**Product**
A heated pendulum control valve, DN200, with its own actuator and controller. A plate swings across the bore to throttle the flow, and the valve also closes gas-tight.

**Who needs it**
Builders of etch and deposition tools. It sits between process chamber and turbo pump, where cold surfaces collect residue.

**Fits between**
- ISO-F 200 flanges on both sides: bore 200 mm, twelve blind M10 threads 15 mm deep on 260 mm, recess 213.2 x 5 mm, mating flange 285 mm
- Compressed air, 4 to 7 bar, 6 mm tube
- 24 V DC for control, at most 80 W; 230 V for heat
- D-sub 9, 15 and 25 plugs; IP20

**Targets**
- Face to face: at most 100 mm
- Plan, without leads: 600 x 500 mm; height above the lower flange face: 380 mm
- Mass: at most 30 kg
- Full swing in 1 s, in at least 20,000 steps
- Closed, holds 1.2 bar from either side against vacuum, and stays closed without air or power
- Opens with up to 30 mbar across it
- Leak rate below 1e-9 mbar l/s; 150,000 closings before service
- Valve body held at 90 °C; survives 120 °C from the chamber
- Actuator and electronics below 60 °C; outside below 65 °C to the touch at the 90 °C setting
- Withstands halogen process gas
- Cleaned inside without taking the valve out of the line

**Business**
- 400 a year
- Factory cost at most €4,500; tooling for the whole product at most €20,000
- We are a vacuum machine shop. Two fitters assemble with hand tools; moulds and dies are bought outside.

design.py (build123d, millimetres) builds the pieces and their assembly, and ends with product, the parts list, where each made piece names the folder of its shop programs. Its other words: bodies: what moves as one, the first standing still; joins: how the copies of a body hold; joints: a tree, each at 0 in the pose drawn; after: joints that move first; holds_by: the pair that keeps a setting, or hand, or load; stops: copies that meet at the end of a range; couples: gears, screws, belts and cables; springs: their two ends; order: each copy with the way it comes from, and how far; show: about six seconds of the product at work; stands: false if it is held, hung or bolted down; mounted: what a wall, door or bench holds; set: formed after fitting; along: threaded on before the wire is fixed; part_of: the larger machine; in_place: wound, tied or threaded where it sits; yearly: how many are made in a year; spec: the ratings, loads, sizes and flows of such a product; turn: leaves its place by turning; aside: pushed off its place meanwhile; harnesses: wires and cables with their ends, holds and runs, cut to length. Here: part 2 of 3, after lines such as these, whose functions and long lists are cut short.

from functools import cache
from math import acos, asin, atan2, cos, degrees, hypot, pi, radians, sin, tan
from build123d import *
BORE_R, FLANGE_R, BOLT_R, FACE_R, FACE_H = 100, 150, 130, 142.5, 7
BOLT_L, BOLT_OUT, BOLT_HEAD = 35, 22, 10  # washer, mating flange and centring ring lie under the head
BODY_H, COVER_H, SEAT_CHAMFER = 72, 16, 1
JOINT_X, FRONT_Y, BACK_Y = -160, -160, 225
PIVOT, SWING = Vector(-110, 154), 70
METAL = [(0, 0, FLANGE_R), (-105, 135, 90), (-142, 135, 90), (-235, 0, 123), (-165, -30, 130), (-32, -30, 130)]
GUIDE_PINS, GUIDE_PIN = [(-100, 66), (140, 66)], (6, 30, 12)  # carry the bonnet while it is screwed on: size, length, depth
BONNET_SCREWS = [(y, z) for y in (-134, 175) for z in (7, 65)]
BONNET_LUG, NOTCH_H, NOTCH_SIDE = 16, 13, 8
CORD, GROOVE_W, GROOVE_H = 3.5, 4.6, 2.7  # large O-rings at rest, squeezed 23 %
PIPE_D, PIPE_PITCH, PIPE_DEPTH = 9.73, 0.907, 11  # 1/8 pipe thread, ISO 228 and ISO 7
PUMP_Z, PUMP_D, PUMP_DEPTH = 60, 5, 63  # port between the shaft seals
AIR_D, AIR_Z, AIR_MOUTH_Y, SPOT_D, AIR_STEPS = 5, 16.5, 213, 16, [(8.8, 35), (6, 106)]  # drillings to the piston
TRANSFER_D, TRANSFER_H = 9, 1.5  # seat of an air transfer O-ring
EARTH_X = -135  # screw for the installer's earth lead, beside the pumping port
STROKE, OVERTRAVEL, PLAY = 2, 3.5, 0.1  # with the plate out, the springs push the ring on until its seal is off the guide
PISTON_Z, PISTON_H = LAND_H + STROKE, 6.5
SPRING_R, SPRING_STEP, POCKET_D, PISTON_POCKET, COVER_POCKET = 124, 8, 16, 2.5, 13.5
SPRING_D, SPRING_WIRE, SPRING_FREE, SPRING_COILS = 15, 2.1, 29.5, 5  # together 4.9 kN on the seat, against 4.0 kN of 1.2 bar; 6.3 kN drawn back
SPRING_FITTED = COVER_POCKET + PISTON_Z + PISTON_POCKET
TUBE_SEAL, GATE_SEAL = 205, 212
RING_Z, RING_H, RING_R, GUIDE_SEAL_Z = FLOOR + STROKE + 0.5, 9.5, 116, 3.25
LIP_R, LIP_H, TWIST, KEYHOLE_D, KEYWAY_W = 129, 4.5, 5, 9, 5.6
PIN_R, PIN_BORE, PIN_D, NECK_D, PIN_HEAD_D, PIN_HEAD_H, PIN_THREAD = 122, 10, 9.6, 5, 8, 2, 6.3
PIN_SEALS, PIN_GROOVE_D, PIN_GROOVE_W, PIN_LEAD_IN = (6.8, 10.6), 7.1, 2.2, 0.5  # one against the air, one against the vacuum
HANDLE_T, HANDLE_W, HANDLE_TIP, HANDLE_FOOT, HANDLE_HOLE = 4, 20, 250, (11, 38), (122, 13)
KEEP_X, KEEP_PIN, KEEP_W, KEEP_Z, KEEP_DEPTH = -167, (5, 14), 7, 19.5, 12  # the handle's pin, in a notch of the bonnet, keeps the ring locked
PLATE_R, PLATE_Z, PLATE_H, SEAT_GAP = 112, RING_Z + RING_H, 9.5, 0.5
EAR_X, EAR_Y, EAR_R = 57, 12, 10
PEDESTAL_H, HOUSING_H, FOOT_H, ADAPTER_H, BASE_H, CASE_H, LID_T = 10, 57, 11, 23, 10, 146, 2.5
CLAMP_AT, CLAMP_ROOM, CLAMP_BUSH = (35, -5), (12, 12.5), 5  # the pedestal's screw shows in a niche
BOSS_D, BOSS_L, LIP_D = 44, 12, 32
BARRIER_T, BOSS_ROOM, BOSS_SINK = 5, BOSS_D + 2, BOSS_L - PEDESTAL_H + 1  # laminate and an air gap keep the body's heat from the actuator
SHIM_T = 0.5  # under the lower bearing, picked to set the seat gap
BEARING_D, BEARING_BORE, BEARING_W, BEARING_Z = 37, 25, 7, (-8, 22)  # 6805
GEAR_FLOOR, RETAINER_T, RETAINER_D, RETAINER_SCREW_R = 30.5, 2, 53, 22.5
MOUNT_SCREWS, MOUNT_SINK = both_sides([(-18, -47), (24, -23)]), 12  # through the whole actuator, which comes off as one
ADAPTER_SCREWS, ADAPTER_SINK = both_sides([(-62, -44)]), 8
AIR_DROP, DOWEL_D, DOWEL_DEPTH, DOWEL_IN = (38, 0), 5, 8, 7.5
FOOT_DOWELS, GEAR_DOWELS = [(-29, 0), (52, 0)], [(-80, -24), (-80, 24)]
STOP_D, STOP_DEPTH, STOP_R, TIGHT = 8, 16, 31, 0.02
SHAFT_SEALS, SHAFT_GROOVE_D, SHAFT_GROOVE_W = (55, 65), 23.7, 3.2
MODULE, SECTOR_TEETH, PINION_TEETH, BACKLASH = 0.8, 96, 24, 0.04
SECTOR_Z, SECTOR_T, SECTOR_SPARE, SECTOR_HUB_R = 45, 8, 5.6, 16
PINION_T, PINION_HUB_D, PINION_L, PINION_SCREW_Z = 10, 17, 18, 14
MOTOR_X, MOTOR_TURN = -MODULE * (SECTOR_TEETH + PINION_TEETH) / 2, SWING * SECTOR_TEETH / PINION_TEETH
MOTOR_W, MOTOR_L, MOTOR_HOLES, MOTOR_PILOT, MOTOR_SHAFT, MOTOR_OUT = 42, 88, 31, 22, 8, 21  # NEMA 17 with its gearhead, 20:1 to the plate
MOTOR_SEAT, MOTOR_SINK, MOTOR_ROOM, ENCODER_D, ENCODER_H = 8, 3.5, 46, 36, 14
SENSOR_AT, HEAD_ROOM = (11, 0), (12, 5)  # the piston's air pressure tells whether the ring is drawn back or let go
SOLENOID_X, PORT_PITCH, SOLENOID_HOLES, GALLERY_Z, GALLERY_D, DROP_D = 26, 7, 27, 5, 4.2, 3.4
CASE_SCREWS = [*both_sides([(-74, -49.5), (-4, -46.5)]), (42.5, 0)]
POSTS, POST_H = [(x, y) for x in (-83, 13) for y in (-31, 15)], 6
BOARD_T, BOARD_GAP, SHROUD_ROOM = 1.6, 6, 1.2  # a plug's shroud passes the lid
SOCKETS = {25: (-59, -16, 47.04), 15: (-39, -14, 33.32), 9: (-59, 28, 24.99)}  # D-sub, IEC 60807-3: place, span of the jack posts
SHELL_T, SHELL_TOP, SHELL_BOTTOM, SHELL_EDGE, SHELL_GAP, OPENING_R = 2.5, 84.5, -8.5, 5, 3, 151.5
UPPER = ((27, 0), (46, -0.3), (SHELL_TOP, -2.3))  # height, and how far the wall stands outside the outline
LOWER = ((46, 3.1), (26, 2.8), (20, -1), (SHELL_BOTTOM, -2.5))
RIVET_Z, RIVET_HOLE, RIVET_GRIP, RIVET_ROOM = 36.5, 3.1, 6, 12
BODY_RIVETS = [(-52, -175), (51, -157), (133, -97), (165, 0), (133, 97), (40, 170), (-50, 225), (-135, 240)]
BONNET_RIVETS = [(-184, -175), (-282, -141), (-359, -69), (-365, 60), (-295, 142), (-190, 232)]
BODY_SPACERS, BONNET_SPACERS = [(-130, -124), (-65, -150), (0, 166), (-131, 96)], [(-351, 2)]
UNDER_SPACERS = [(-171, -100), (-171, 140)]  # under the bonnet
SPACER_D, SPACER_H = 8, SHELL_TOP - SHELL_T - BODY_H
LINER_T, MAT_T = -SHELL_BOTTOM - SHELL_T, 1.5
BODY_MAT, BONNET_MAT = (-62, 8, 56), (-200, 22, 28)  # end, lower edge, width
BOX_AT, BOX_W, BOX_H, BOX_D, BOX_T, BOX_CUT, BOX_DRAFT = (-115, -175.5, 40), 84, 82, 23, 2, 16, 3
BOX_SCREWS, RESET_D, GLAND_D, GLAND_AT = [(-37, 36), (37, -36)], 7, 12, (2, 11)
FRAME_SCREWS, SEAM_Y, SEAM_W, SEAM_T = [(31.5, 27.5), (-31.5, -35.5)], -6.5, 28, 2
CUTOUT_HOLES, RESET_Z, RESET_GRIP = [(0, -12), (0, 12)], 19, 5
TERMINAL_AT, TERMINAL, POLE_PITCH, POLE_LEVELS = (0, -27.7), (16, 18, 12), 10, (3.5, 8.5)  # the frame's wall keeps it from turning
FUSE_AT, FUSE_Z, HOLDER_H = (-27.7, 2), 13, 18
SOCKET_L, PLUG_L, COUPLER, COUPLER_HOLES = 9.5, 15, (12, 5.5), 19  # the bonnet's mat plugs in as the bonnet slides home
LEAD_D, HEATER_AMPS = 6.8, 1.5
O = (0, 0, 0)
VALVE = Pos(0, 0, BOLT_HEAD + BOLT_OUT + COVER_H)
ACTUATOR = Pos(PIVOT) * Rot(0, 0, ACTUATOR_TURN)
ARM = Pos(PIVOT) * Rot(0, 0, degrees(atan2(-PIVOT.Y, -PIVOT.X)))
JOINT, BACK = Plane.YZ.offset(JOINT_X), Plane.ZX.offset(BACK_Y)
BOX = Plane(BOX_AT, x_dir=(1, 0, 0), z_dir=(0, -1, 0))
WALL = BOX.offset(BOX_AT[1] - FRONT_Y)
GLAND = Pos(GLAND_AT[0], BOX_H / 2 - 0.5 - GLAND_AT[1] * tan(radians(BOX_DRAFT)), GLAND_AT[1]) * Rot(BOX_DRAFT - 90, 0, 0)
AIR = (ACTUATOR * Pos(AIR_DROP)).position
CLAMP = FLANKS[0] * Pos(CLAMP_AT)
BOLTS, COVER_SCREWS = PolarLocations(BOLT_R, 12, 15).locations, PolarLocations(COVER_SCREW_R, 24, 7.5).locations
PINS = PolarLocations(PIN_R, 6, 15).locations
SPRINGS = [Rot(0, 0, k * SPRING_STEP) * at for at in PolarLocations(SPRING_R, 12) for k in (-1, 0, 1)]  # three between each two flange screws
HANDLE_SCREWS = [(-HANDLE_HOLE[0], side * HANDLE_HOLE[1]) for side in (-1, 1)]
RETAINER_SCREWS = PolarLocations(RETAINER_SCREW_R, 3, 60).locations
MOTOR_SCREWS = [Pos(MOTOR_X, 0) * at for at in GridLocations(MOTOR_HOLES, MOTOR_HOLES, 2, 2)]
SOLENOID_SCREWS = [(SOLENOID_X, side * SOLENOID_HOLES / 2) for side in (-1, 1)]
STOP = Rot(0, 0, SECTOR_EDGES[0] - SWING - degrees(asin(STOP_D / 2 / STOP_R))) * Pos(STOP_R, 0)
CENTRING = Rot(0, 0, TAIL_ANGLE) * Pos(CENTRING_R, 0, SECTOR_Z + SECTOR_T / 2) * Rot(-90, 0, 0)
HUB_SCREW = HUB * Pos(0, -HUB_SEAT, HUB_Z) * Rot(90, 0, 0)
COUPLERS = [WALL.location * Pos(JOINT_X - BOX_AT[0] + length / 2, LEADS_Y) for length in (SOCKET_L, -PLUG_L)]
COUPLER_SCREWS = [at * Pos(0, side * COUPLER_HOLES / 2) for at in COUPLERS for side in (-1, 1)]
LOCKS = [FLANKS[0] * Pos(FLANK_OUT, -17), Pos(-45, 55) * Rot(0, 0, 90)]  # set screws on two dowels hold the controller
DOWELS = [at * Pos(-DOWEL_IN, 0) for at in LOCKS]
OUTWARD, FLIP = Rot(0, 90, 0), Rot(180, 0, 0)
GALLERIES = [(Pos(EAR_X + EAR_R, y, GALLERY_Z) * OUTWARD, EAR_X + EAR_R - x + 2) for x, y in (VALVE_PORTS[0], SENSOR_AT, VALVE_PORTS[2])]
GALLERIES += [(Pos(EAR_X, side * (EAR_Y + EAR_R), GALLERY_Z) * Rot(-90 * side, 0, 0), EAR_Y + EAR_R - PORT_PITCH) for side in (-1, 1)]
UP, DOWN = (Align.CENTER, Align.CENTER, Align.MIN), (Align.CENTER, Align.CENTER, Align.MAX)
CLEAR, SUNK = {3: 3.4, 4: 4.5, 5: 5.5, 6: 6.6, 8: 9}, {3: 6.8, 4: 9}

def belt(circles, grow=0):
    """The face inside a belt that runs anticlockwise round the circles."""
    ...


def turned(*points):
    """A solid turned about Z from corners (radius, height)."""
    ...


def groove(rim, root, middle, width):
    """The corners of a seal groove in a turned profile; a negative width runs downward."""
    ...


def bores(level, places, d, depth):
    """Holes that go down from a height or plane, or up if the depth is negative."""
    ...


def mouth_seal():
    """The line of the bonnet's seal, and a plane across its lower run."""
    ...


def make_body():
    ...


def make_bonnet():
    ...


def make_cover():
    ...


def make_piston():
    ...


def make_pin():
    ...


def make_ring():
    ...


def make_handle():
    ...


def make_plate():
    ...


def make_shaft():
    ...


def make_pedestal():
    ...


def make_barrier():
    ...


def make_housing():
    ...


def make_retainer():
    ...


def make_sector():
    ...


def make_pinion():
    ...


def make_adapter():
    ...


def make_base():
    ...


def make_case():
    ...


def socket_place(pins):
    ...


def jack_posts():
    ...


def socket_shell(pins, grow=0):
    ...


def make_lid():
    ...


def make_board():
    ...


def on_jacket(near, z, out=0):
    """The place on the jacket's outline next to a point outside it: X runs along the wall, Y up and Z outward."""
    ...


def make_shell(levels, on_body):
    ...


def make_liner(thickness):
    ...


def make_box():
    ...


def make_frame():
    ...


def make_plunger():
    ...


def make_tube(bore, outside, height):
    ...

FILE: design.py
def make_dowel(d, length):
    return Cylinder(d / 2, length, align=UP)


def make_race(seat, track):
    return turned((seat / 2, 0), (track / 2, 0), *groove(track / 2, track / 2 + 1, BEARING_W / 2, 2), (track / 2, BEARING_W), (seat / 2, BEARING_W))


def make_o_ring(bore, cord):
    with BuildPart() as ring:
        Torus((bore + cord) / 2, cord / 2)
    return ring.part


def make_bonnet_seal():
    path, across = mouth_seal()
    with BuildPart() as seal:
        with BuildSketch(across):
            Circle(CORD / 2)
        sweep(path=path)
    return seal.part


def hexagon(flats, z, height):
    with BuildPart() as prism:
        with BuildSketch(Plane.XY.offset(z)):
            RegularPolygon(flats / 2, 6, major_radius=False)
        extrude(amount=height)
    return prism.part


def socket_screw(d, length, head, key, depth):
    top = head[-1][1]
    with BuildPart() as screw:
        add(turned((0, -length), (d / 2 - 0.4, -length), (d / 2, 0.4 - length), *head, (0, top)))
        add(hexagon(key, top, -depth), mode=Mode.SUBTRACT)
    return screw.part


@cache
def make_screw(d, length):
    r, key = {3: (2.75, 2.5), 4: (3.5, 3), 5: (4.25, 4), 6: (5, 5), 8: (6.5, 6), 10: (8, 8)}[d]
    return socket_screw(d, length, [(d / 2, 0), (r, 0), (r, 0.9 * d), (r - 0.1 * d, d)], key, 0.55 * d)


@cache
def make_sunk_screw(d, length):
    r = 1.12 * d
    return socket_screw(d, length, [(d / 2, d / 2 - r), (r, 0)], 0.5 * d + 0.5, 0.5 * d)


@cache
def make_button_screw(length):
    return socket_screw(3, length, [(1.5, 0), (2.85, 0), (2.85, 0.4), (2.2, 1.2), (1.3, 1.65)], 2, 1.2)


@cache
def make_set_screw(d, length):
    return socket_screw(d, length, [(d / 2, 0)], round(d) / 2, 0.4 * length)


def make_motor():
    with BuildPart() as motor:
        Box(MOTOR_W, MOTOR_W, MOTOR_L, align=UP)
        chamfer(motor.edges().filter_by(Axis.Z), 4)
        add(bores(0, GridLocations(MOTOR_HOLES, MOTOR_HOLES, 2, 2), 3, -8), mode=Mode.SUBTRACT)
        Cylinder(MOTOR_PILOT / 2, 1.6, align=DOWN)
        Cylinder(ENCODER_D / 2, MOTOR_L + ENCODER_H, align=UP)
        add(bores(4, [(0, 0)], MOTOR_SHAFT + 0.1, 6), mode=Mode.SUBTRACT)
    return motor.part


def make_motor_shaft():
    with BuildPart() as shaft:
        with Locations((0, 0, -MOTOR_OUT)):
            Cylinder(MOTOR_SHAFT / 2 - 0.01, MOTOR_OUT + 3.9, align=UP)
            with Locations((MOTOR_SHAFT / 2, 0)):
                Box(1, MOTOR_SHAFT, 17, align=UP, mode=Mode.SUBTRACT)
    return shaft.part


def make_solenoid():
    with BuildPart() as valve:
        Box(16, 34, 10, align=UP)
        Box(16, 20, 42, align=UP)
        fillet(valve.edges().filter_by(Axis.Z), 2)
        with GridLocations(1, SOLENOID_HOLES, 1, 2):
            Hole(1.6)
        add(bores(0, [(0, k * PORT_PITCH) for k in (-1, 0, 1)], 2.5, -6), mode=Mode.SUBTRACT)
    return valve.part


def make_sensor():
    with BuildPart() as sensor:
        add(hexagon(10, 0, 6))
        add(turned((0, -5), (2.5, -5), (2.5, 6), (4.8, 6), (4.8, 28), (0, 28)))
        add(bores(3, [(0, 0)], 1.5, 8), mode=Mode.SUBTRACT)
    return sensor.part


def make_elbow_stud():
    with BuildPart() as stud:
        add(hexagon(13, 0, 6))
        Cylinder(PIPE_D / 2, 6, align=DOWN)
        Cylinder(4, 12, align=UP)
        Hole(2.1)
    return stud.part


def make_elbow():
    with BuildPart() as elbow:
        add(turned((0, 6), (6, 6), (6, 14), (4.9, 15), (4.9, 19), (0, 19)))
        with Locations(Pos(0, 0, 19) * OUTWARD):
            add(turned((0, -5.2), (3.5, -5.2), (5.2, -3.5), (5.2, 5), (6, 6), (6, 17), (0, 17)))
            Cylinder(3.9, 17, align=UP, mode=Mode.SUBTRACT)
        add(turned((0, 0), (4, 0), (4, 12), (2.1, 12), (2.1, 20), (0, 20)), mode=Mode.SUBTRACT)
    return elbow.part


def make_elbow_collar():
    return turned((3.1, -6), (3.9, -6), (3.9, 1), (5.5, 1), (5.5, 3), (3.1, 3))


def make_silencer():
    with BuildPart() as silencer:
        add(hexagon(13, 0, 4))
        add(turned((0, -6), (PIPE_D / 2, -6), (PIPE_D / 2, 4), (5.5, 4), (4.5, 9), (0, 9)))
        add(bores(7, [(0, 0)], 5, 13), mode=Mode.SUBTRACT)
    return silencer.part


def make_socket(pins):
    span, long_row = SOCKETS[pins][2], (pins + 1) // 2
    contacts = [((k - (n - 1) / 2) * 2.77, y) for n, y in ((long_row, -1.42), (long_row - 1, 1.42)) for k in range(n)]
    with BuildPart() as socket:
        Box(span + 5.8, 12.5, BOARD_GAP, align=UP)
        extrude(socket_shell(pins), BOARD_GAP + 6, dir=(0, 0, 1))
        add(bores(BOARD_GAP, [(-span / 2, 0), (span / 2, 0)], 2.85, 5.5), mode=Mode.SUBTRACT)
        if pins == 9:
            extrude(Pos(0, 0, BOARD_GAP) * socket_shell(pins, -0.4), 6, dir=(0, 0, 1), mode=Mode.SUBTRACT)
            add(bores(BOARD_GAP, contacts, 1, -5))
        else:
            add(bores(BOARD_GAP + 6, contacts, 1.2, 5), mode=Mode.SUBTRACT)
    return socket.part


def make_jack_post():
    with BuildPart() as post:
        add(hexagon(4.75, 0, 4))
        Cylinder(2.85 / 2, 6, align=DOWN)
        add(bores(4, [(0, 0)], 2.85, 3.5), mode=Mode.SUBTRACT)
    return post.part


def make_nut(d, flats, height):
    with BuildPart() as nut:
        add(hexagon(flats, 0, height))
        Hole(d / 2)
    return nut.part


def make_rivet():
    back = -RIVET_GRIP
    return turned((0, 0.4), (0.8, 0.4), (0.8, 1.2), (2, 1), (3, 0.4), (3, 0), (1.5, 0), (1.5, back), (2.15, back), (2.15, back - 1.2), (1.4, back - 3), (0, back - 3))


def make_mat(end, z, width):
    """A silicone mat round the side wall, with the patch where its leads leave and a hole behind each rivet."""
    side, rivets = (Keep.TOP, BODY_RIVETS) if end > JOINT_X else (Keep.BOTTOM, BONNET_RIVETS)
    with BuildPart() as mat:
        with BuildSketch(Plane.XY.offset(z)):
            with Locations((end, FRONT_Y)):
                Rectangle(6, 20)
            add(belt(METAL, 3 * MAT_T), mode=Mode.INTERSECT)
            add(belt(METAL, MAT_T))
            add(belt(METAL), mode=Mode.SUBTRACT)
            split(bisect_by=Plane.YZ.offset(end), keep=side)
        extrude(amount=width)
        add(bores(0, [on_jacket(near, RIVET_Z) for near in rivets], RIVET_ROOM, 25), mode=Mode.SUBTRACT)
    return mat.part


def make_coupler(male):
    length, height = PLUG_L if male else SOCKET_L, COUPLER[1]
    with BuildPart() as half:
        Box(length, *COUPLER, align=UP)
        Box(length, COUPLER_HOLES + 7, 2, align=UP)
        with GridLocations(1, COUPLER_HOLES, 1, 2):
            Hole(CLEAR[3] / 2)
        contacts = bores(Plane.YZ.offset(length / 2 if male else -length / 2), [(-3, height / 2), (3, height / 2)], 2, -7)
        add(contacts, mode=Mode.ADD if male else Mode.SUBTRACT)
    return half.part


def make_cutout():
    with BuildPart() as switch:
        with BuildSketch():
            SlotOverall(32, 8, rotation=90)
            with Locations(CUTOUT_HOLES):
                Circle(CLEAR[3] / 2, mode=Mode.SUBTRACT)
        extrude(amount=1)
        Cylinder(8, 12, align=UP)
        Cylinder(1.5, RESET_Z, align=UP)
        with Locations((0, 0, 12)):
            Box(30, 6.3, 0.8, align=DOWN)
    return switch.part


def make_fuse():
    return Cylinder(2.6, 20, rotation=(90, 0, 0), mode=Mode.PRIVATE)


def make_fuse_holder():
    with BuildPart() as holder:
        Box(10, 24, HOLDER_H, align=UP)
        with Locations((0, 0, HOLDER_H)):
            Box(3, 34, 0.8, align=DOWN)
            Box(10, 10, HOLDER_H - 2, align=DOWN, mode=Mode.SUBTRACT)
            Box(4.6, 20, HOLDER_H - FUSE_Z, align=DOWN, mode=Mode.SUBTRACT)
        add(Pos(0, 0, FUSE_Z) * make_fuse(), mode=Mode.SUBTRACT)
        Hole(CLEAR[3] / 2)
    return holder.part


def make_terminal():
    with BuildPart() as block:
        Box(*TERMINAL, align=UP)
        Hole(CLEAR[3] / 2)
        mouths = [(side * POLE_PITCH / 2, z) for side in (-1, 1) for z in POLE_LEVELS]
        add(bores(Plane.YZ.offset(TERMINAL[0] / 2), mouths, 3.2, TERMINAL[0]), mode=Mode.SUBTRACT)
    return block.part


def make_gland():
    with BuildPart() as gland:
        add(hexagon(15, 0, -3))
        add(turned((0, -14), (5.5, -14), (7, -12), (7, -3), (GLAND_D / 2, -3), (GLAND_D / 2, 5), (0, 5)))
        Hole(LEAD_D / 2)
    return gland.part


def make_receptacle():
    with BuildPart() as sleeve:
        Cylinder(3.2, 12, align=UP)
        with BuildSketch(Plane.XY.offset(11)):
            RectangleRounded(9.5, 5.5, 2)
        extrude(amount=15)
        with Locations((0, 0, 26)):
            Box(7.2, 2.8, 9, align=DOWN, mode=Mode.SUBTRACT)
    return sleeve.part


# Places in the product
AT_PEDESTAL = VALVE * Pos(0, 0, BODY_H) * ACTUATOR
AT_HOUSING = AT_PEDESTAL * Pos(0, 0, PEDESTAL_H)
AT_FOOT, AT_ADAPTER = AT_HOUSING * Pos(0, 0, BARRIER_T), AT_HOUSING * Pos(0, 0, HOUSING_H)
AT_BASE = AT_ADAPTER * Pos(0, 0, ADAPTER_H)
AT_LID = AT_BASE * Pos(0, 0, CASE_H)
AT_BOARD = AT_LID * Pos(0, 0, -BOARD_GAP - BOARD_T)
AT_MOTOR = AT_ADAPTER * Pos(MOTOR_X, 0, MOTOR_SEAT)
AT_ROTOR = AT_MOTOR * Rot(0, 0, 180 / PINION_TEETH)
AT_ELBOW = AT_BASE * Pos(EAR_X, -EAR_Y) * Rot(0, 0, -30)
AT_PLATE = VALVE * Pos(0, 0, PLATE_Z) * ARM
AT_RING, AT_PISTON = VALVE * Pos(0, 0, RING_Z), VALVE * Pos(0, 0, PISTON_Z)
AT_BOX, AT_WALL = VALVE * BOX.location, VALVE * WALL.location
AT_RIVETS = [VALVE * on_jacket(near, RIVET_Z, 3.25) for near in BODY_RIVETS + BONNET_RIVETS]
AT_GLAND = AT_BOX * GLAND
CUFF, FORK = Vector(-277, -211, 44), Vector(-264, -217, 32.4)
LEAD = Spline((AT_GLAND * Pos(0, 0, 4)).position, (-119, -200, 156), (-148, -213, 164), (-206, -198, 133), (-252, -185, 85), (-300, -180, 38),
              (-363, -185, 16), (-426, -170, 14), (-439, -140, 15), (-419, -115, 20), (-359, -126, 38), (-312, -164, 54), CUFF,
              tangents=[(0, 0, 1), (FORK - CUFF).normalized()], tangent_scalars=(1, 1))
AT_RECEPTACLES = [Plane(FORK, x_dir=Vector(way).cross(Vector(0, -3, 1)), z_dir=way).offset(15).location for way in [(22, -17, -28), (29, 1, -28.5)]]

if __name__ == "__main__":
    pin, spring = make_pin(), make_tube(SPRING_D - 2 * SPRING_WIRE, SPRING_D, SPRING_FITTED)
    washer, rivet, jack_post = make_tube(10.5, 20, 2), make_rivet(), make_jack_post()
    assembly = Compound(children=[
        VALVE * make_body(),  # Body-1
        VALVE * make_bonnet(),  # Bonnet-1
        VALVE * JOINT.offset(-GROOVE_H / 2).location * make_bonnet_seal(),  # Bonnet O-ring-1
        *[VALVE * JOINT.location * Pos(*at, -BONNET_LUG) * FLIP * make_screw(6, 30) for at in BONNET_SCREWS],  # Bonnet screw
        *[VALVE * JOINT.location * Pos(*at, GUIDE_PIN[2]) * FLIP * make_dowel(*GUIDE_PIN[:2]) for at in GUIDE_PINS],  # Guide pin
        VALVE * Pos(0, 0, -COVER_H) * make_cover(),  # Cover flange-1
        VALVE * Pos(0, 0, -GROOVE_H / 2) * make_o_ring(TUBE_SEAL, CORD),  # Cover O-ring-1
        *[VALVE * at * Pos(0, 0, FACE_H - COVER_H) * FLIP * make_screw(6, 25) for at in COVER_SCREWS],  # Cover screw
        *[VALVE * at * Pos(0, 0, BODY_H + BOLT_OUT) * make_screw(10, BOLT_L) for at in BOLTS],  # Flange screw
        *[at * Pos(0, 0, BOLT_HEAD) * FLIP * make_screw(10, BOLT_L) for at in BOLTS],  # Flange screw
        *[VALVE * at * Pos(0, 0, BODY_H) * washer for at in BOLTS],  # Flange washer
        *[at * Pos(0, 0, BOLT_HEAD) * washer for at in BOLTS],  # Flange washer
        VALVE * BACK.location * Pos(PUMP_Z, PIVOT.X) * make_set_screw(PIPE_D, 8),  # Port plug-1
        VALVE * BACK.location * Pos(AIR_Z, AIR.X, AIR_MOUTH_Y - BACK_Y) * make_set_screw(PIPE_D, 8),  # Port plug-2
        VALVE * BACK.location * Pos(PUMP_Z, EARTH_X) * make_tube(5.3, 10, 0.6),  # Earth washer-1
        VALVE * BACK.location * Pos(PUMP_Z, EARTH_X, 0.6) * make_screw(5, 8),  # Earth screw-1

        AT_PISTON * make_piston(),  # Piston-1
        AT_PISTON * Pos(0, 0, PISTON_H / 2) * make_o_ring(219, CORD),  # Inner piston O-ring-1
        AT_PISTON * Pos(0, 0, PISTON_H / 2) * make_o_ring(269, CORD),  # Outer piston O-ring-1
        *[AT_PISTON * at * Pos(0, 0, PISTON_H) * pin for at in PINS],  # Ring pin
        *[AT_PISTON * at * Pos(0, 0, PISTON_H + z) * make_o_ring(6.9, 1.8) for z in PIN_SEALS for at in PINS],  # Pin O-ring
        *[VALVE * at * Pos(0, 0, -COVER_POCKET) * spring for at in SPRINGS],  # Spring
        AT_RING * make_ring(),  # Sealing ring-1
        AT_RING * Pos(0, 0, RING_H - GROOVE_H / 2) * make_o_ring(GATE_SEAL, CORD),  # Gate O-ring-1
        AT_RING * Pos(0, 0, GUIDE_SEAL_Z) * make_o_ring(TUBE_SEAL, CORD),  # Skirt O-ring-1
        AT_RING * Pos(0, 0, LIP_H) * make_handle(),  # Ring handle-1
        *[AT_RING * Pos(*at, 0.04) * FLIP * make_sunk_screw(4, 8) for at in HANDLE_SCREWS],  # Handle screw
        AT_RING * Pos(KEEP_X, 0, LIP_H + HANDLE_T) * FLIP * make_dowel(*KEEP_PIN),  # Handle pin-1

        AT_PLATE * make_plate(),  # Plate-1
        AT_PLATE * HUB_SCREW * make_tube(8.7, 13.5, 2),  # Plate washer-1
        AT_PLATE * HUB_SCREW * Pos(0, 0, 2) * make_screw(8, 30),  # Plate screw-1
        AT_PLATE * make_shaft(),  # Shaft-1
        *[VALVE * Pos(PIVOT) * Pos(0, 0, z) * make_o_ring(19.6, 2.4) for z in SHAFT_SEALS],  # Shaft O-ring
        AT_PEDESTAL * make_pedestal(),  # Pedestal-1
        AT_HOUSING * CLAMP * make_tube(5.3, 10, CLAMP_BUSH),  # Pedestal bush-1
        AT_HOUSING * CLAMP * Pos(0, 0, CLAMP_BUSH) * make_screw(5, 25),  # Pedestal screw-1
        AT_HOUSING * make_barrier(),  # Heat barrier-1
        *[at * Pos(*AIR_DROP, -TRANSFER_H / 2) * make_o_ring(5, 2) for at in (AT_PEDESTAL, AT_HOUSING, AT_FOOT, AT_ADAPTER)],  # Air O-ring
        AT_HOUSING * make_housing(),  # Actuator housing-1
        *[AT_PEDESTAL * Pos(*at, -DOWEL_DEPTH) * make_dowel(DOWEL_D, 30) for at in FOOT_DOWELS],  # Foot dowel
        *[AT_BASE * Pos(*at, -MOUNT_SINK) * make_screw(6, 90) for at in MOUNT_SCREWS],  # Actuator screw
        AT_HOUSING * Pos(0, 0, BEARING_Z[0] - SHIM_T) * make_tube(LIP_D, BEARING_D - 0.2, SHIM_T),  # Bearing shim-1
        *[AT_HOUSING * Pos(0, 0, z) * make_race(BEARING_BORE, 28.8) for z in BEARING_Z],  # Bearing inner ring
        *[AT_HOUSING * Pos(0, 0, z) * make_race(BEARING_D, 28.85) for z in BEARING_Z],  # Bearing outer ring
        AT_HOUSING * Pos(0, 0, GEAR_FLOOR - 1.5) * make_tube(30, 36.5, 1.5),  # Wave washer-1
        AT_HOUSING * Pos(0, 0, GEAR_FLOOR) * make_retainer(),  # Bearing retainer-1
        *[AT_HOUSING * at * Pos(0, 0, GEAR_FLOOR + RETAINER_T) * make_screw(4, 8) for at in RETAINER_SCREWS],  # Retainer screw
        AT_HOUSING * STOP * Pos(0, 0, GEAR_FLOOR - STOP_DEPTH) * make_dowel(STOP_D, 40),  # Stop pin-1
        AT_HOUSING * CENTRING * Pos(0, 0, 30) * make_set_screw(6, 30),  # Centring screw-1
        *[AT_ADAPTER * Pos(*at, -DOWEL_DEPTH) * make_dowel(DOWEL_D, 16) for at in GEAR_DOWELS],  # Dowel
        *[AT_BASE * at * Pos(0, 0, -DOWEL_DEPTH) * make_dowel(DOWEL_D, 16) for at in DOWELS],  # Dowel
        AT_HOUSING * Pos(0, 0, SECTOR_Z) * make_sector(),  # Sector gear-1
        AT_HOUSING * Pos(0, 0, SECTOR_Z + SECTOR_T) * make_tube(6.6, 22, 2),  # Sector washer-1
        AT_HOUSING * Pos(0, 0, SECTOR_Z + SECTOR_T + 2) * make_screw(6, 20),  # Sector screw-1

        AT_ADAPTER * make_adapter(),  # Adapter plate-1
        *[AT_BASE * Pos(*at, -ADAPTER_SINK) * make_screw(5, 25) for at in ADAPTER_SCREWS],  # Adapter screw
        *[AT_ADAPTER * at * Pos(0, 0, -0.3) * make_set_screw(5, 5) for at, _ in GALLERIES],  # Gallery plug
        AT_MOTOR * make_motor(),  # Stepper motor-1
        AT_ROTOR * make_motor_shaft(),  # Motor shaft-1
        *[AT_ADAPTER * at * Pos(0, 0, MOTOR_SINK) * FLIP * make_screw(3, 10) for at in MOTOR_SCREWS],  # Motor screw
        AT_ROTOR * Pos(0, 0, -MOTOR_OUT) * make_pinion(),  # Pinion-1
        AT_ROTOR * Pos(PINION_HUB_D / 2, 0, PINION_SCREW_Z - MOTOR_OUT) * OUTWARD * make_set_screw(4, 5),  # Set screw-1
        AT_BASE * Pos(SOLENOID_X, 0) * make_solenoid(),  # Solenoid valve-1
        *[AT_BASE * Pos(*at, 10) * make_screw(3, 16) for at in SOLENOID_SCREWS],  # Solenoid screw
        AT_BASE * Pos(SENSOR_AT) * make_sensor(),  # Air sensor-1
        AT_ELBOW * make_elbow_stud(),  # Elbow stud-1
        AT_ELBOW * make_elbow(),  # Elbow body-1
        AT_ELBOW * Pos(17, 0, 19) * OUTWARD * make_elbow_collar(),  # Elbow collar-1
        AT_BASE * Pos(EAR_X, EAR_Y) * make_silencer(),  # Silencer-1

        AT_BASE * make_base(),  # Controller base-1
        *[AT_BASE * at * Pos(0, 0, BASE_H / 2) * OUTWARD * make_set_screw(4, 5) for at in LOCKS],  # Set screw
        AT_BASE * make_case(),  # Controller case-1
        *[AT_BASE * Pos(*at, 0.14) * FLIP * make_sunk_screw(3, 16) for at in CASE_SCREWS],  # Base screw
        AT_LID * make_lid(),  # Controller lid-1
        *[AT_LID * Pos(*at, LID_T - 0.04) * make_sunk_screw(3, 8) for at in CASE_SCREWS],  # Lid screw
        AT_BOARD * make_board(),  # Controller board-1
        *[AT_BOARD * Pos(*at, BOARD_T) * make_tube(3.2, 6, BOARD_GAP) for at in POSTS],  # Board spacer
        *[AT_BOARD * Pos(at) * FLIP * make_screw(3, 16) for at in POSTS],  # Board screw
        *[AT_LID * Pos(*at, LID_T) * make_nut(3, 5.5, POST_H) for at in POSTS],  # Lid post
        AT_BOARD * Pos(0, 0, BOARD_T) * socket_place(25) * make_socket(25),  # Interface socket-1
        AT_BOARD * Pos(0, 0, BOARD_T) * socket_place(15) * make_socket(15),  # Gauge socket-1
        AT_BOARD * Pos(0, 0, BOARD_T) * socket_place(9) * make_socket(9),  # Power socket-1
        *[AT_LID * Pos(0, 0, LID_T) * at * jack_post for at in jack_posts()],  # Jack post

        VALVE * make_mat(*BODY_MAT),  # Body heating mat-1
        VALVE * make_mat(*BONNET_MAT),  # Bonnet heating mat-1
        VALVE * make_shell(UPPER, True),  # Upper body shell-1
        VALVE * make_shell(LOWER, True),  # Lower body shell-1
        VALVE * make_shell(UPPER, False),  # Upper bonnet shell-1
        VALVE * make_shell(LOWER, False),  # Lower bonnet shell-1
        VALVE * Pos(0, 0, BODY_H) * make_liner(SPACER_H),  # Upper liner-1
        VALVE * Pos(0, 0, -LINER_T) * make_liner(LINER_T),  # Lower liner-1
        *[VALVE * Pos(*at, BODY_H) * make_tube(3.2, SPACER_D, SPACER_H) for at in BODY_SPACERS + BONNET_SPACERS],  # Shell spacer
        *[VALVE * Pos(*at, SHELL_TOP - 0.04) * make_sunk_screw(3, 20) for at in BODY_SPACERS + BONNET_SPACERS],  # Shell screw
        *[VALVE * Pos(*at, -LINER_T) * make_tube(3.2, SPACER_D, LINER_T) for at in UNDER_SPACERS],  # Lower shell spacer
        *[VALVE * Pos(*at, SHELL_BOTTOM + 0.04) * FLIP * make_sunk_screw(3, 16) for at in UNDER_SPACERS],  # Lower shell screw
        *[at * rivet for at in AT_RIVETS],  # Rivet
        AT_WALL * make_cutout(),  # Thermal cut-out-1
        *[AT_WALL * Pos(*at, 1) * make_button_screw(5) for at in CUTOUT_HOLES],  # Cut-out screw
        AT_WALL * Pos(TERMINAL_AT) * make_terminal(),  # Terminal block-1
        AT_WALL * Pos(*TERMINAL_AT, TERMINAL[2]) * make_screw(3, 16),  # Terminal screw-1
        AT_WALL * Pos(FUSE_AT) * make_fuse_holder(),  # Fuse holder-1
        AT_WALL * Pos(*FUSE_AT, 2) * make_button_screw(6),  # Holder screw-1
        AT_WALL * Pos(*FUSE_AT, FUSE_Z) * make_fuse(),  # Heater fuse-1
        AT_BOX * make_box(),  # Terminal box-1
        AT_BOX * make_frame(),  # Box frame-1
        *[AT_BOX * Pos(at) * make_screw(3, 20) for at in FRAME_SCREWS],  # Frame screw
        *[AT_BOX * Pos(*at, BOX_T) * make_tube(3.2, 7, 0.5) for at in BOX_SCREWS],  # Box washer
        *[AT_BOX * Pos(*at, BOX_T + 0.5) * make_screw(3, 8) for at in BOX_SCREWS],  # Box screw
        AT_WALL * make_plunger(),  # Reset plunger-1
        VALVE * COUPLERS[0] * make_coupler(False),  # Heater socket-1
        VALVE * COUPLERS[1] * make_coupler(True),  # Heater plug-1
        *[VALVE * at * Pos(0, 0, 2) * make_button_screw(6) for at in COUPLER_SCREWS],  # Coupler screw
        AT_GLAND * Pos(0, 0, -BOX_T) * make_gland(),  # Cable gland-1
        AT_GLAND * make_nut(GLAND_D, 15, 2.8),  # Gland nut-1
        *[at * make_receptacle() for at in AT_RECEPTACLES],  # Receptacle
    ])


def copies(name, last, first=1):
    return [f"{name}-{k}" for k in range(first, last + 1)]


def point(frame, *at):
    return [round(v, 2) for v in (frame * Pos(*at)).position]


def way(frame, *along):
    return [round(v, 5) for v in (frame * Pos(*along)).position - frame.position]


def made(folder, material, finish):
    return {"folder": folder, "material": material, "finish": finish}


def unit(name, material, finish, grams, *threads):
    """A bought unit; a thread is (male, diameter, pitch, from, to)."""
    return {"bought": name, "material": material, "finish": finish, "grams": grams,
            "threads": [dict(zip(("male", "d", "pitch", "from", "to"), thread)) for thread in threads]}


def standard(name, finish="stainless steel"):
    return {"bought": name, "material": STAINLESS, "finish": finish}


def seal(size):
    return {"bought": f"ORING {size}", "material": "rubber FKM", "finish": "black rubber"}


def put(names, side=None, travel=40):
    return {"put": [names] if isinstance(names, str) else names, **({"from": side, "travel": travel} if side else {})}


def snapped(names):
    return {**put(names), "in_place": "opened"}


def riveted(first, last):
    return [put(f"Rivet-{k}", way(AT_RIVETS[k - 1], 0, 0, 1), 15) for k in range(first, last + 1)]


def end(copy, by, frame, at, out):
    return {"on": copy, "by": by, "at": point(frame, *at), "out": way(frame, *out), "row": way(frame, out[1], 1 - abs(out[1]), 0)}


def tab(side):
    return end("Thermal cut-out-1", "flag", AT_WALL, (12 * side, 3.2, 11.6), (0, 1, 0))


def tag(level):
    return end("Fuse holder-1", "solder", AT_WALL * Pos(FUSE_AT), (0, 17 * level, HOLDER_H - 0.4), (0, level, 0))


def pole(net, side, level):
    at = side * TERMINAL[0] / 2, POLE_PITCH / 2 * (-1 if net == "N" else 1), POLE_LEVELS[level]
    return end("Terminal block-1", "ferrule", AT_WALL * Pos(TERMINAL_AT), at, (side, 0, 0))


def plugged(name, socket, leads, length, nets, size, colours, amps):
    """A unit's own leads, long enough to be plugged into the board before the lid goes on."""
    return {"name": name, "after": "Set screw-3", "ends": {"unit": leads, "plug": {"board": "Controller board-1", "ref": socket}},
            "runs": [{"via": ["unit", length, "plug"], "cover": "twisted"}],
            "wires": [[net, f"unit.{k}", f"plug.{k}", f"{size} {colour}", amps] for k, (net, colour) in enumerate(zip(nets, colours), 1)]}


def mat_leads(name, leads, side, lengths, amps):
    nets = "L1", "N"
    return {"name": name, "after": "Frame screw-1", "ends": {"mat": leads, **{net: pole(net, side, 0) for net in nets}},
            "runs": [["mat", length, net] for net, length in zip(nets, lengths)],
            "wires": [[net, f"mat.{k}", f"{net}.1", MAT_WIRE, amps] for k, net in enumerate(nets, 1)]}


ALUMINIUM, STAINLESS, GEAR_STEEL, SHELL = "aluminium 6061-T6", "stainless steel 304", "alloy steel 42CrMo4", "PC V0"
ABOVE, BELOW, FRONT, BEHIND, LEFT, RIGHT = [0, 0, 1], [0, 0, -1], [0, -1, 0], [0, 1, 0], [-1, 0, 0], [1, 0, 0]
MOTOR = "NEMA 17 stepper motor 0.5 N m, 1.4 A, with low-backlash planetary gearhead 5:1, D shaft 8, and 2000-line encoder"
MAT_WIRE = "0.5 mm2 white silicone 600 V"
ELBOW, GLAND_NAME = "push-in elbow R1/8 for 6 mm tube", "short brass cable gland M12 with lock nut, cable 3 to 7"
PISTON = ["Piston-1", "Inner piston O-ring-1", "Outer piston O-ring-1", *copies("Ring pin", 6), *copies("Pin O-ring", 12)]
RING = ["Sealing ring-1", "Gate O-ring-1", "Skirt O-ring-1", "Ring handle-1", "Handle pin-1", *copies("Handle screw", 2)]
VACUUM = ["Body-1", "Bonnet-1", "Cover flange-1", "Plate-1", "Plate washer-1", "Plate screw-1", "Shaft-1", *RING, *copies("Ring pin", 6),
          "Bonnet O-ring-1", "Cover O-ring-1", "Shaft O-ring-1", *copies("Pin O-ring", 12, 7)]

product = {
    "name": "Heated vacuum pendulum control valve DN200",
    "yearly": 400,
    "part_of": "vacuum process chamber",
    "stands": False,
    "mounted": ["Body-1"],
    "pieces": {
        "Body": made("body", ALUMINIUM, "aluminium"),
        "Bonnet": made("bonnet", ALUMINIUM, "aluminium"),
        "Cover flange": made("cover", ALUMINIUM, "aluminium"),
        "Piston": {**made("piston", ALUMINIUM, "aluminium"),
                   "threads": [{"male": False, "d": 5, "pitch": 0.8, "from": point(at, 0, 0, PISTON_H), "to": point(at, *O)} for at in PINS]},
        "Ring pin": {**made("pin", STAINLESS, "stainless steel"),
                     "threads": [{"male": True, "d": 5, "pitch": 0.8, "from": O, "to": [0, 0, -PIN_THREAD]}]},
        "Sealing ring": made("ring", ALUMINIUM, "aluminium"),
        "Ring handle": made("handle", STAINLESS, "stainless steel"),
        "Spring": made("spring", "stainless spring steel 301", "stainless steel"),
        "Plate": made("plate", ALUMINIUM, "aluminium"),
        "Shaft": made("shaft", STAINLESS, "stainless steel"),
        "Pedestal": made("pedestal", ALUMINIUM, "aluminium"),
        "Heat barrier": made("barrier", "phenolic laminate", "black plastic"),
        "Actuator housing": made("housing", ALUMINIUM, "black paint"),
        "Bearing retainer": made("retainer", STAINLESS, "stainless steel"),
        "Sector gear": made("sector", GEAR_STEEL, "blackened steel"),
        "Pinion": made("pinion", GEAR_STEEL, "blackened steel"),
        "Adapter plate": made("adapter", ALUMINIUM, "aluminium"),
        "Controller base": made("base", ALUMINIUM, "aluminium"),
        "Controller case": made("case", "aluminium 6063-T6", "aluminium"),
        "Controller lid": made("lid", "aluminium 5052-H32", "aluminium"),
        "Controller board": made("board", "FR4", "green plastic"),
        "Upper body shell": made("upper_body_shell", SHELL, "#2e2d2d plastic"),
        "Lower body shell": made("lower_body_shell", SHELL, "#2e2d2d plastic"),
        "Upper bonnet shell": made("upper_bonnet_shell", SHELL, "#2e2d2d plastic"),
        "Lower bonnet shell": made("lower_bonnet_shell", SHELL, "#2e2d2d plastic"),
        "Terminal box": made("box", SHELL, "#2e2d2d plastic"),
        "Box frame": made("frame", "phenolic laminate", "black plastic"),
        "Reset plunger": made("plunger", "phenolic laminate", "black plastic"),
        "Upper liner": made("upper_liner", "foam", "dark grey foam"),  # silicone sponge
        "Lower liner": made("lower_liner", "foam", "dark grey foam"),  # silicone sponge
        # the plate screw is silver-plated against galling in vacuum
        **{name: standard(size) for name, size in {
            "Flange screw": "ISO4762 M10x35", "Flange washer": "ISO7089 M10", "Bonnet screw": "ISO4762 M6x30", "Cover screw": "ISO4762 M6x25",
            "Sector screw": "ISO4762 M6x20", "Actuator screw": "ISO4762 M6x90", "Plate screw": "ISO4762 M8x30", "Pedestal screw": "ISO4762 M5x25",
            "Adapter screw": "ISO4762 M5x25", "Motor screw": "ISO4762 M3x10", "Retainer screw": "ISO4762 M4x8", "Solenoid screw": "ISO4762 M3x16",
            "Board screw": "ISO4762 M3x16", "Terminal screw": "ISO4762 M3x16", "Box screw": "ISO4762 M3x8", "Handle screw": "ISO10642 M4x8",
            "Cut-out screw": "ISO7380 M3x5", "Gallery plug": "ISO4026 M5x5", "Set screw": "ISO4026 M4x5", "Base screw": "ISO10642 M3x16",
            "Lid screw": "ISO10642 M3x8", "Earth screw": "ISO4762 M5x8", "Holder screw": "ISO7380 M3x6", "Coupler screw": "ISO7380 M3x6",
            "Frame screw": "ISO4762 M3x20", "Box washer": "ISO7089 M3", "Centring screw": "ISO4026 M6x30",
            "Dowel": "ISO2338 5x16", "Foot dowel": "ISO2338 5x30", "Guide pin": "ISO2338 6x30", "Handle pin": "ISO2338 5x14"}.items()},
        "Shell screw": standard("ISO10642 M3x20", "blackened steel"),
        "Lower shell screw": standard("ISO10642 M3x16", "blackened steel"),
        "Plate washer": unit("wedge-locking washer pair M8, stainless", "stainless steel 316", "stainless steel", 1.2),
        "Bearing shim": unit("bearing shim 32 x 36.8, from a set of 0.2 to 0.8 in steps of 0.05", "spring steel", "ground steel", 1),
        "Stop pin": unit("hardened dowel pin 8 m6 x 40, steel, ISO 8734", "hardened steel, 60 HRC", "ground steel", 16),
        "Earth washer": unit("serrated lock washer DIN 6798 M5", STAINLESS, "stainless steel", 0.3),
        **{name: seal(size) for name, size in {
            "Gate O-ring": "212x3.5", "Cover O-ring": "205x3.5", "Skirt O-ring": "205x3.5", "Inner piston O-ring": "219x3.5",
            "Outer piston O-ring": "269x3.5", "Pin O-ring": "6.9x1.8", "Shaft O-ring": "19.6x2.4", "Air O-ring": "5x2"}.items()},
        "Bonnet O-ring": unit("FKM O-ring, cord 3.5, 750 round, laid in an oblong groove", "rubber FKM", "black rubber", 13),
        "Bearing inner ring": {"bought": "BEARING 6805"},
        "Bearing outer ring": {"bought": "BEARING 6805"},
        "Wave washer": unit("bearing preload wave washer 30 x 36.5, 3 free, 100 N at 1.5", "spring steel", "blackened steel", 1),
        "Sector washer": unit("large washer ISO 7094 M6", STAINLESS, "stainless steel", 5),
        "Port plug": unit("taper screw plug DIN906 R1/8, stainless", STAINLESS, "stainless steel", 4, (True, PIPE_D, PIPE_PITCH, O, (0, 0, -8))),
        "Pedestal bush": unit("round spacer M5 x 5, outside 10, brass", "brass", "brass", 2.4),
        "Board spacer": unit("round spacer M3 x 6, outside 6, aluminium", "aluminium", "aluminium", 0.3),
        "Shell spacer": unit("round spacer M3 x 10, outside 8, PEEK", "PEEK", "#cdb9a0 plastic", 0.5),
        "Lower shell spacer": unit("round spacer M3 x 6, outside 8, PEEK", "PEEK", "#cdb9a0 plastic", 0.3),
        "Lid post": unit("hexagon standoff M3 x 6, female", "brass", "nickel", 1, (False, 3, 0.5, O, (0, 0, POST_H))),
        "Jack post": unit("D-sub jack post 4-40", "brass", "nickel", 0.8, (True, 2.85, 0.635, O, (0, 0, -6))),
        **{name: unit(f"D-sub {pins} {kind}, upright, 4-40 inserts", "steel", "nickel", pins / 3 + 4,
                      *[(False, 2.85, 0.635, (x, 0, BOARD_GAP), (x, 0, 0.5)) for x in (-SOCKETS[pins][2] / 2, SOCKETS[pins][2] / 2)])
           for name, pins, kind in [("Interface socket", 25, "female"), ("Gauge socket", 15, "female"), ("Power socket", 9, "male")]},
        "Stepper motor": unit(MOTOR, "laminated steel", "black paint", 700,
                              *[(False, 3, 0.5, point(at, *O), point(at, 0, 0, 8)) for at in GridLocations(MOTOR_HOLES, MOTOR_HOLES, 2, 2)]),
        "Motor shaft": unit(MOTOR, "stainless steel 303", "ground steel", 10),

        "Solenoid valve": unit("manifold solenoid valve 3/2, closed at rest, 24 V DC 2 W, 8 bar, with gasket", "PPS-GF40", "black plastic", 40),
        "Air sensor": unit("pressure sensor M5 with sealing ring, 0 to 10 bar, 5 V DC", STAINLESS, "stainless steel", 12, (True, 5, 0.8, O, (0, 0, -5))),
        "Elbow stud": unit(ELBOW, "brass", "brass", 9, (True, PIPE_D, PIPE_PITCH, O, (0, 0, -6))),
        "Elbow body": unit(ELBOW, "pbt", "black plastic", 4),
        "Elbow collar": unit(ELBOW, "pom", "#7f9be8 plastic", 0.3),
        "Silencer": unit("sintered exhaust silencer G1/8", STAINLESS, "stainless steel", 9, (True, PIPE_D, PIPE_PITCH, O, (0, 0, -6))),
        "Body heating mat": unit("self-adhesive silicone heating mat 230 V 210 W with 90 C thermostat, double insulated", "silicone", "#b5543a rubber", 80),
        "Bonnet heating mat": unit("self-adhesive silicone heating mat 230 V 135 W with 90 C thermostat and 150 C thermal fuse, double insulated",
                                   "silicone", "#b5543a rubber", 40),
        "Heater socket": unit("blind-mate socket with leads, 2 floating touch-proof contacts, 250 V 5 A, 150 C", "PPS-GF40", "black plastic", 2),
        "Heater plug": unit("blind-mate plug, 2 crimp pins, 250 V 5 A, 150 C", "PPS-GF40", "black plastic", 2),
        "Thermal cut-out": unit("hand-reset thermal cut-out 140 C, 250 V 10 A", "phenolic", "black plastic", 7),
        "Fuse holder": unit("chassis fuse holder 5 x 20 with spring clips and solder tags, 250 V 6.3 A", "phenolic", "black plastic", 4),
        "Heater fuse": unit("ceramic fuse 5 x 20, T 3.15 A H 250 V", "ceramic", "white plastic", 1),
        "Terminal block": unit("ceramic terminal block, 2 poles, 2.5 mm2, 250 V", "steatite", "white plastic", 10),
        "Rivet": {**unit("blind rivet 3 x 10, small dome head, aluminium", "aluminium", "aluminium", 0.3), "set": True},
        "Cable gland": unit(GLAND_NAME, "brass", "nickel", 14, (True, GLAND_D, 1.5, O, (0, 0, 5))),
        "Gland nut": unit("gland lock nut M12x1.5", "brass", "nickel", 2, (False, GLAND_D, 1.5, O, (0, 0, 2.8))),
        "Receptacle": unit("insulated receptacle plug 6.3, 1.5 to 2.5 mm2", "PA6", "#1f6fd6 plastic", 1.5),
    },
    "bodies": {
        "frame": ["Body-1"],
        "rotor": ["Motor shaft-1", "Pinion-1", "Set screw-1"],
        "plate": ["Plate-1", "Plate washer-1", "Plate screw-1", "Shaft-1", *copies("Bearing inner ring", 2), "Sector gear-1", "Sector washer-1", "Sector screw-1"],
        "ring": PISTON + RING,
    },
    "joins": [
        *[[ring, "Shaft-1", "press"] for ring in copies("Bearing inner ring", 2)],
        *[[pin, "Actuator housing-1", "press"] for pin in ["Stop pin-1", *copies("Dowel", 2)]],
        *[[pin, "Adapter plate-1", "press"] for pin in copies("Dowel", 4, 3)],
        *[[pin, "Body-1", "press"] for pin in copies("Foot dowel", 2) + copies("Guide pin", 2)], ["Handle pin-1", "Ring handle-1", "press"],
        *[[f"{name} socket-1", "Controller board-1", "solder"] for name in ("Interface", "Gauge", "Power")],
        *[[pin, "Piston-1", "glue"] for pin in copies("Ring pin", 6)],  # thread sealant
        *[[plug, "Adapter plate-1", "glue"] for plug in copies("Gallery plug", 5)],  # thread sealant
        *[[screw, "Stepper motor-1", "glue"] for screw in copies("Motor screw", 4)],  # thread lock
        *[[screw, "Actuator housing-1", "glue"] for screw in copies("Retainer screw", 3)],  # thread lock
        ["Set screw-1", "Pinion-1", "glue"], ["Sector screw-1", "Shaft-1", "glue"], ["Centring screw-1", "Actuator housing-1", "glue"],  # thread lock
        ["Gate O-ring-1", "Sealing ring-1", "snap"],  # under the lips of its dovetail groove
        ["Heater fuse-1", "Fuse holder-1", "snap"],
        ["Elbow body-1", "Elbow stud-1", "press"],  # as sold it is caught on the stud and swivels
        ["Elbow collar-1", "Elbow body-1", "press"],  # as sold it is caught in the body and slides to free the tube
        ["Body heating mat-1", "Body-1", "glue"],
        *[[name, "Bonnet-1", "glue"] for name in ("Bonnet heating mat-1", "Upper liner-1", "Lower liner-1")],
    ],
    "joints": [
        # past 0 the ring takes the plate over the seat gap, on the leaves of its arm, and the body's seat stops both
        {"name": "seal", "type": "slide", "on": "frame", "moves": "ring", "at": point(AT_RING, *O), "axis": ABOVE,
         "range": [-STROKE, 0], "holds_by": "load"},  # air draws the ring back against the springs
        {"name": "motor", "type": "hinge", "on": "frame", "moves": "rotor", "at": point(AT_MOTOR, *O), "axis": ABOVE,
         "range": [0, MOTOR_TURN], "after": {"seal": -STROKE}},
        {"name": "swing", "type": "hinge", "on": "frame", "moves": "plate", "at": point(AT_HOUSING, *O), "axis": BELOW,
         "range": [0, SWING], "after": {"seal": -STROKE}},
    ],
    "couples": [{"follows": "swing", "drive": "motor", "ratio": PINION_TEETH / SECTOR_TEETH, "between": ["Sector gear-1", "Pinion-1"]}],
    "stops": [
        {"joint": "seal", "at": 0, "between": ["Sealing ring-1", "Plate-1"]},
        {"joint": "seal", "at": -STROKE, "between": ["Piston-1", "Cover flange-1"]},
        {"joint": "swing", "at": 0, "between": ["Sector gear-1", "Centring screw-1"]},
        {"joint": "swing", "at": SWING, "between": ["Sector gear-1", "Stop pin-1"]},
    ],
    "springs": [{"copy": name, "from": ["frame", point(VALVE * at, 0, 0, -COVER_POCKET)], "to": ["ring", point(AT_PISTON * at, 0, 0, PISTON_POCKET)]}
                for name, at in zip(copies("Spring", 36), SPRINGS)],
    "order": [
        put("Body-1"), put(copies("Foot dowel", 2), ABOVE), put(copies("Guide pin", 2), LEFT),
        {"group": "piston", "steps": [
            put("Piston-1"), snapped(["Inner piston O-ring-1", "Outer piston O-ring-1"]), put(copies("Ring pin", 6), ABOVE), snapped(copies("Pin O-ring", 12))]},
        put("@piston", BELOW), put(copies("Spring", 36), BELOW), put("Cover O-ring-1", BELOW), put("Cover flange-1", BELOW, 60),
        put(copies("Cover screw", 24), BELOW), snapped(copies("Shaft O-ring", 2)), put(copies("Port plug", 2), BEHIND),
        put("Earth washer-1", BEHIND), put("Earth screw-1", BEHIND),

        {**put("Body heating mat-1"), "in_place": "wound"},
        put("Heater socket-1", FRONT), put(copies("Coupler screw", 2), FRONT),
        put(copies("Shell spacer", 4), ABOVE), put("Upper body shell-1", ABOVE, 80), put(copies("Shell screw", 4), ABOVE),
        put("Lower body shell-1", BELOW, 80), *riveted(1, 8),
        put(["Thermal cut-out-1", "Terminal block-1", "Fuse holder-1"], FRONT),
        put([*copies("Cut-out screw", 2), "Terminal screw-1", "Holder screw-1"], FRONT),
        put("Box frame-1", FRONT), put(copies("Frame screw", 2), FRONT), put("Heater fuse-1", FRONT),

        put("Air O-ring-1", ABOVE), put("Pedestal-1", ABOVE), put(["Pedestal bush-1", "Air O-ring-2"], ABOVE), put("Pedestal screw-1", ABOVE),
        put("Heat barrier-1", ABOVE), put("Air O-ring-3", ABOVE),
        {"group": "actuator", "steps": [
            put("Actuator housing-1"), put(["Stop pin-1", *copies("Dowel", 2)], ABOVE), put("Bearing shim-1", ABOVE, 80),
            {"group": "spindle", "steps": [
                put("Shaft-1"), put(["Bearing inner ring-1", "Bearing outer ring-1"], BELOW, 60), put(["Bearing inner ring-2", "Bearing outer ring-2"], ABOVE)]},
            put("@spindle", ABOVE, 150), put("Wave washer-1", ABOVE, 70), put("Bearing retainer-1", ABOVE, 70), put(copies("Retainer screw", 3), ABOVE),
            put("Sector gear-1", ABOVE, 50), put(["Sector washer-1", "Air O-ring-4"], ABOVE), put("Sector screw-1", ABOVE),
            put("Centring screw-1", way(AT_HOUSING * CENTRING, *ABOVE), 45),
            {"group": "drive", "steps": [
                put("Adapter plate-1"), put(copies("Dowel", 4, 3), ABOVE),
                *[put(f"Gallery plug-{k + 1}", way(AT_ADAPTER * at, 0, 0, 1)) for k, (at, _) in enumerate(GALLERIES)], put("Air sensor-1", ABOVE),
                {"group": "motor", "steps": [put(["Stepper motor-1", "Motor shaft-1"]), put("Pinion-1", BELOW), put("Set screw-1", way(AT_ROTOR, 1, 0, 0))]},
                put("@motor", ABOVE), put(copies("Motor screw", 4), BELOW), put(["Solenoid valve-1", "Silencer-1"], ABOVE),
                put(copies("Solenoid screw", 2), ABOVE, 60), put(["Elbow stud-1", "Elbow body-1", "Elbow collar-1"], ABOVE)]},
            put("@drive", ABOVE, 60), put(copies("Adapter screw", 2), ABOVE)]},
        put("@actuator", ABOVE, 80), put(copies("Actuator screw", 4), ABOVE, 110),

        {"group": "case", "steps": [put("Controller case-1"), put("Controller base-1", BELOW), put(copies("Base screw", 5), BELOW)]},
        put("@case", ABOVE, 100),
        *[put(f"Set screw-{k + 2}", way(AT_BASE * at, 1, 0, 0), 10) for k, at in enumerate(LOCKS)],
        {"group": "lid", "steps": [
            put("Controller board-1"), put(["Interface socket-1", "Gauge socket-1", "Power socket-1", *copies("Board spacer", 4)], ABOVE),
            put("Controller lid-1", ABOVE), put(copies("Jack post", 6), ABOVE), put(copies("Board screw", 4), BELOW), put(copies("Lid post", 4), ABOVE)]},
        put("@lid", ABOVE), put(copies("Lid screw", 5), ABOVE),

        # air holds the piston down while ring and plate go in
        {"group": "ring", "steps": [
            put("Sealing ring-1"), snapped(["Skirt O-ring-1", "Gate O-ring-1"]),
            {"group": "handle", "steps": [put("Ring handle-1"), put("Handle pin-1", BELOW)]}, put("@handle", ABOVE), put(copies("Handle screw", 2), BELOW)]},
        {**put("@ring"), "turn": {"at": point(AT_RING, *O), "axis": BELOW, "angle": TWIST}, "path": [[0, 0, 11], [-300, 0, 0]],
         "aside": {name: [0, 0, -STROKE] for name in PISTON}},
        {**put("Plate-1"), "path": [way(AT_PLATE, 0, -32, 0), [-280, 0, 0]], "aside": {name: [0, 0, -STROKE] for name in PISTON + RING}},
        *[{**put(name), "path": [way(AT_PLATE * HUB_SCREW, 0, 0, 32), [-70, 0, 0]]} for name in ("Plate washer-1", "Plate screw-1")],
        {"group": "bonnet", "steps": [
            put("Bonnet-1"), put("Bonnet O-ring-1", [1, 0, 0]), {**put("Bonnet heating mat-1"), "in_place": "wound"},
            put("Heater plug-1", FRONT), put(copies("Coupler screw", 4, 3), FRONT),
            put(["Upper liner-1", "Shell spacer-5"], ABOVE), put(["Lower liner-1", *copies("Lower shell spacer", 2)], BELOW),
            put("Upper bonnet shell-1", ABOVE, 80), put("Shell screw-5", ABOVE),
            put("Lower bonnet shell-1", BELOW, 80), put(copies("Lower shell screw", 2), BELOW), *riveted(9, 14)]},
        put("@bonnet", LEFT, 100), put(copies("Bonnet screw", 4), LEFT, 150),

        {"group": "box", "steps": [
            put("Terminal box-1"), {**put("Cable gland-1"), "path": [way(AT_GLAND, 0, 0, -8), [0, 30, 0]]},
            put("Gland nut-1", way(AT_GLAND, 0, 0, 1))]},
        put("Reset plunger-1", FRONT), put("@box", FRONT), put(copies("Box washer", 2), FRONT), put(copies("Box screw", 2), FRONT),
        put(copies("Receptacle", 2), ABOVE),
        put(copies("Flange washer", 12), ABOVE), put(copies("Flange screw", 12), ABOVE),
        put(copies("Flange washer", 24, 13), BELOW), put(copies("Flange screw", 24, 13), BELOW),
    ],
    "harnesses": [
        plugged("Motor", "J4", end("Stepper motor-1", "lead", AT_MOTOR, (MOTOR_W / 2, 0, MOTOR_L - 6), (1, 0, 0)), 150,
                ["B1", "B2", "A1", "A2"], "AWG22", ["red", "blue", "black", "green"], 1),
        plugged("Encoder", "J5", end("Stepper motor-1", "lead", AT_MOTOR * Rot(0, 0, -30), (ENCODER_D / 2, 0, MOTOR_L + ENCODER_H / 2), (1, 0, 0)), 135,
                ["ENC_A", "ENC_B", "+5V", "GND"], "AWG26", ["white", "yellow", "red", "black"], 0.03),
        plugged("Solenoid", "J6", end("Solenoid valve-1", "lead", AT_BASE, (SOLENOID_X, 0, 42), ABOVE), 135,
                ["+24V", "AIR_OUT"], "AWG24", ["red", "black"], 0.09),
        plugged("Air sensor", "J7", end("Air sensor-1", "lead", AT_BASE, (*SENSOR_AT, 28), ABOVE), 150,
                ["+5V", "PISTON_AIR", "GND"], "AWG26", ["red", "white", "black"], 0.01),
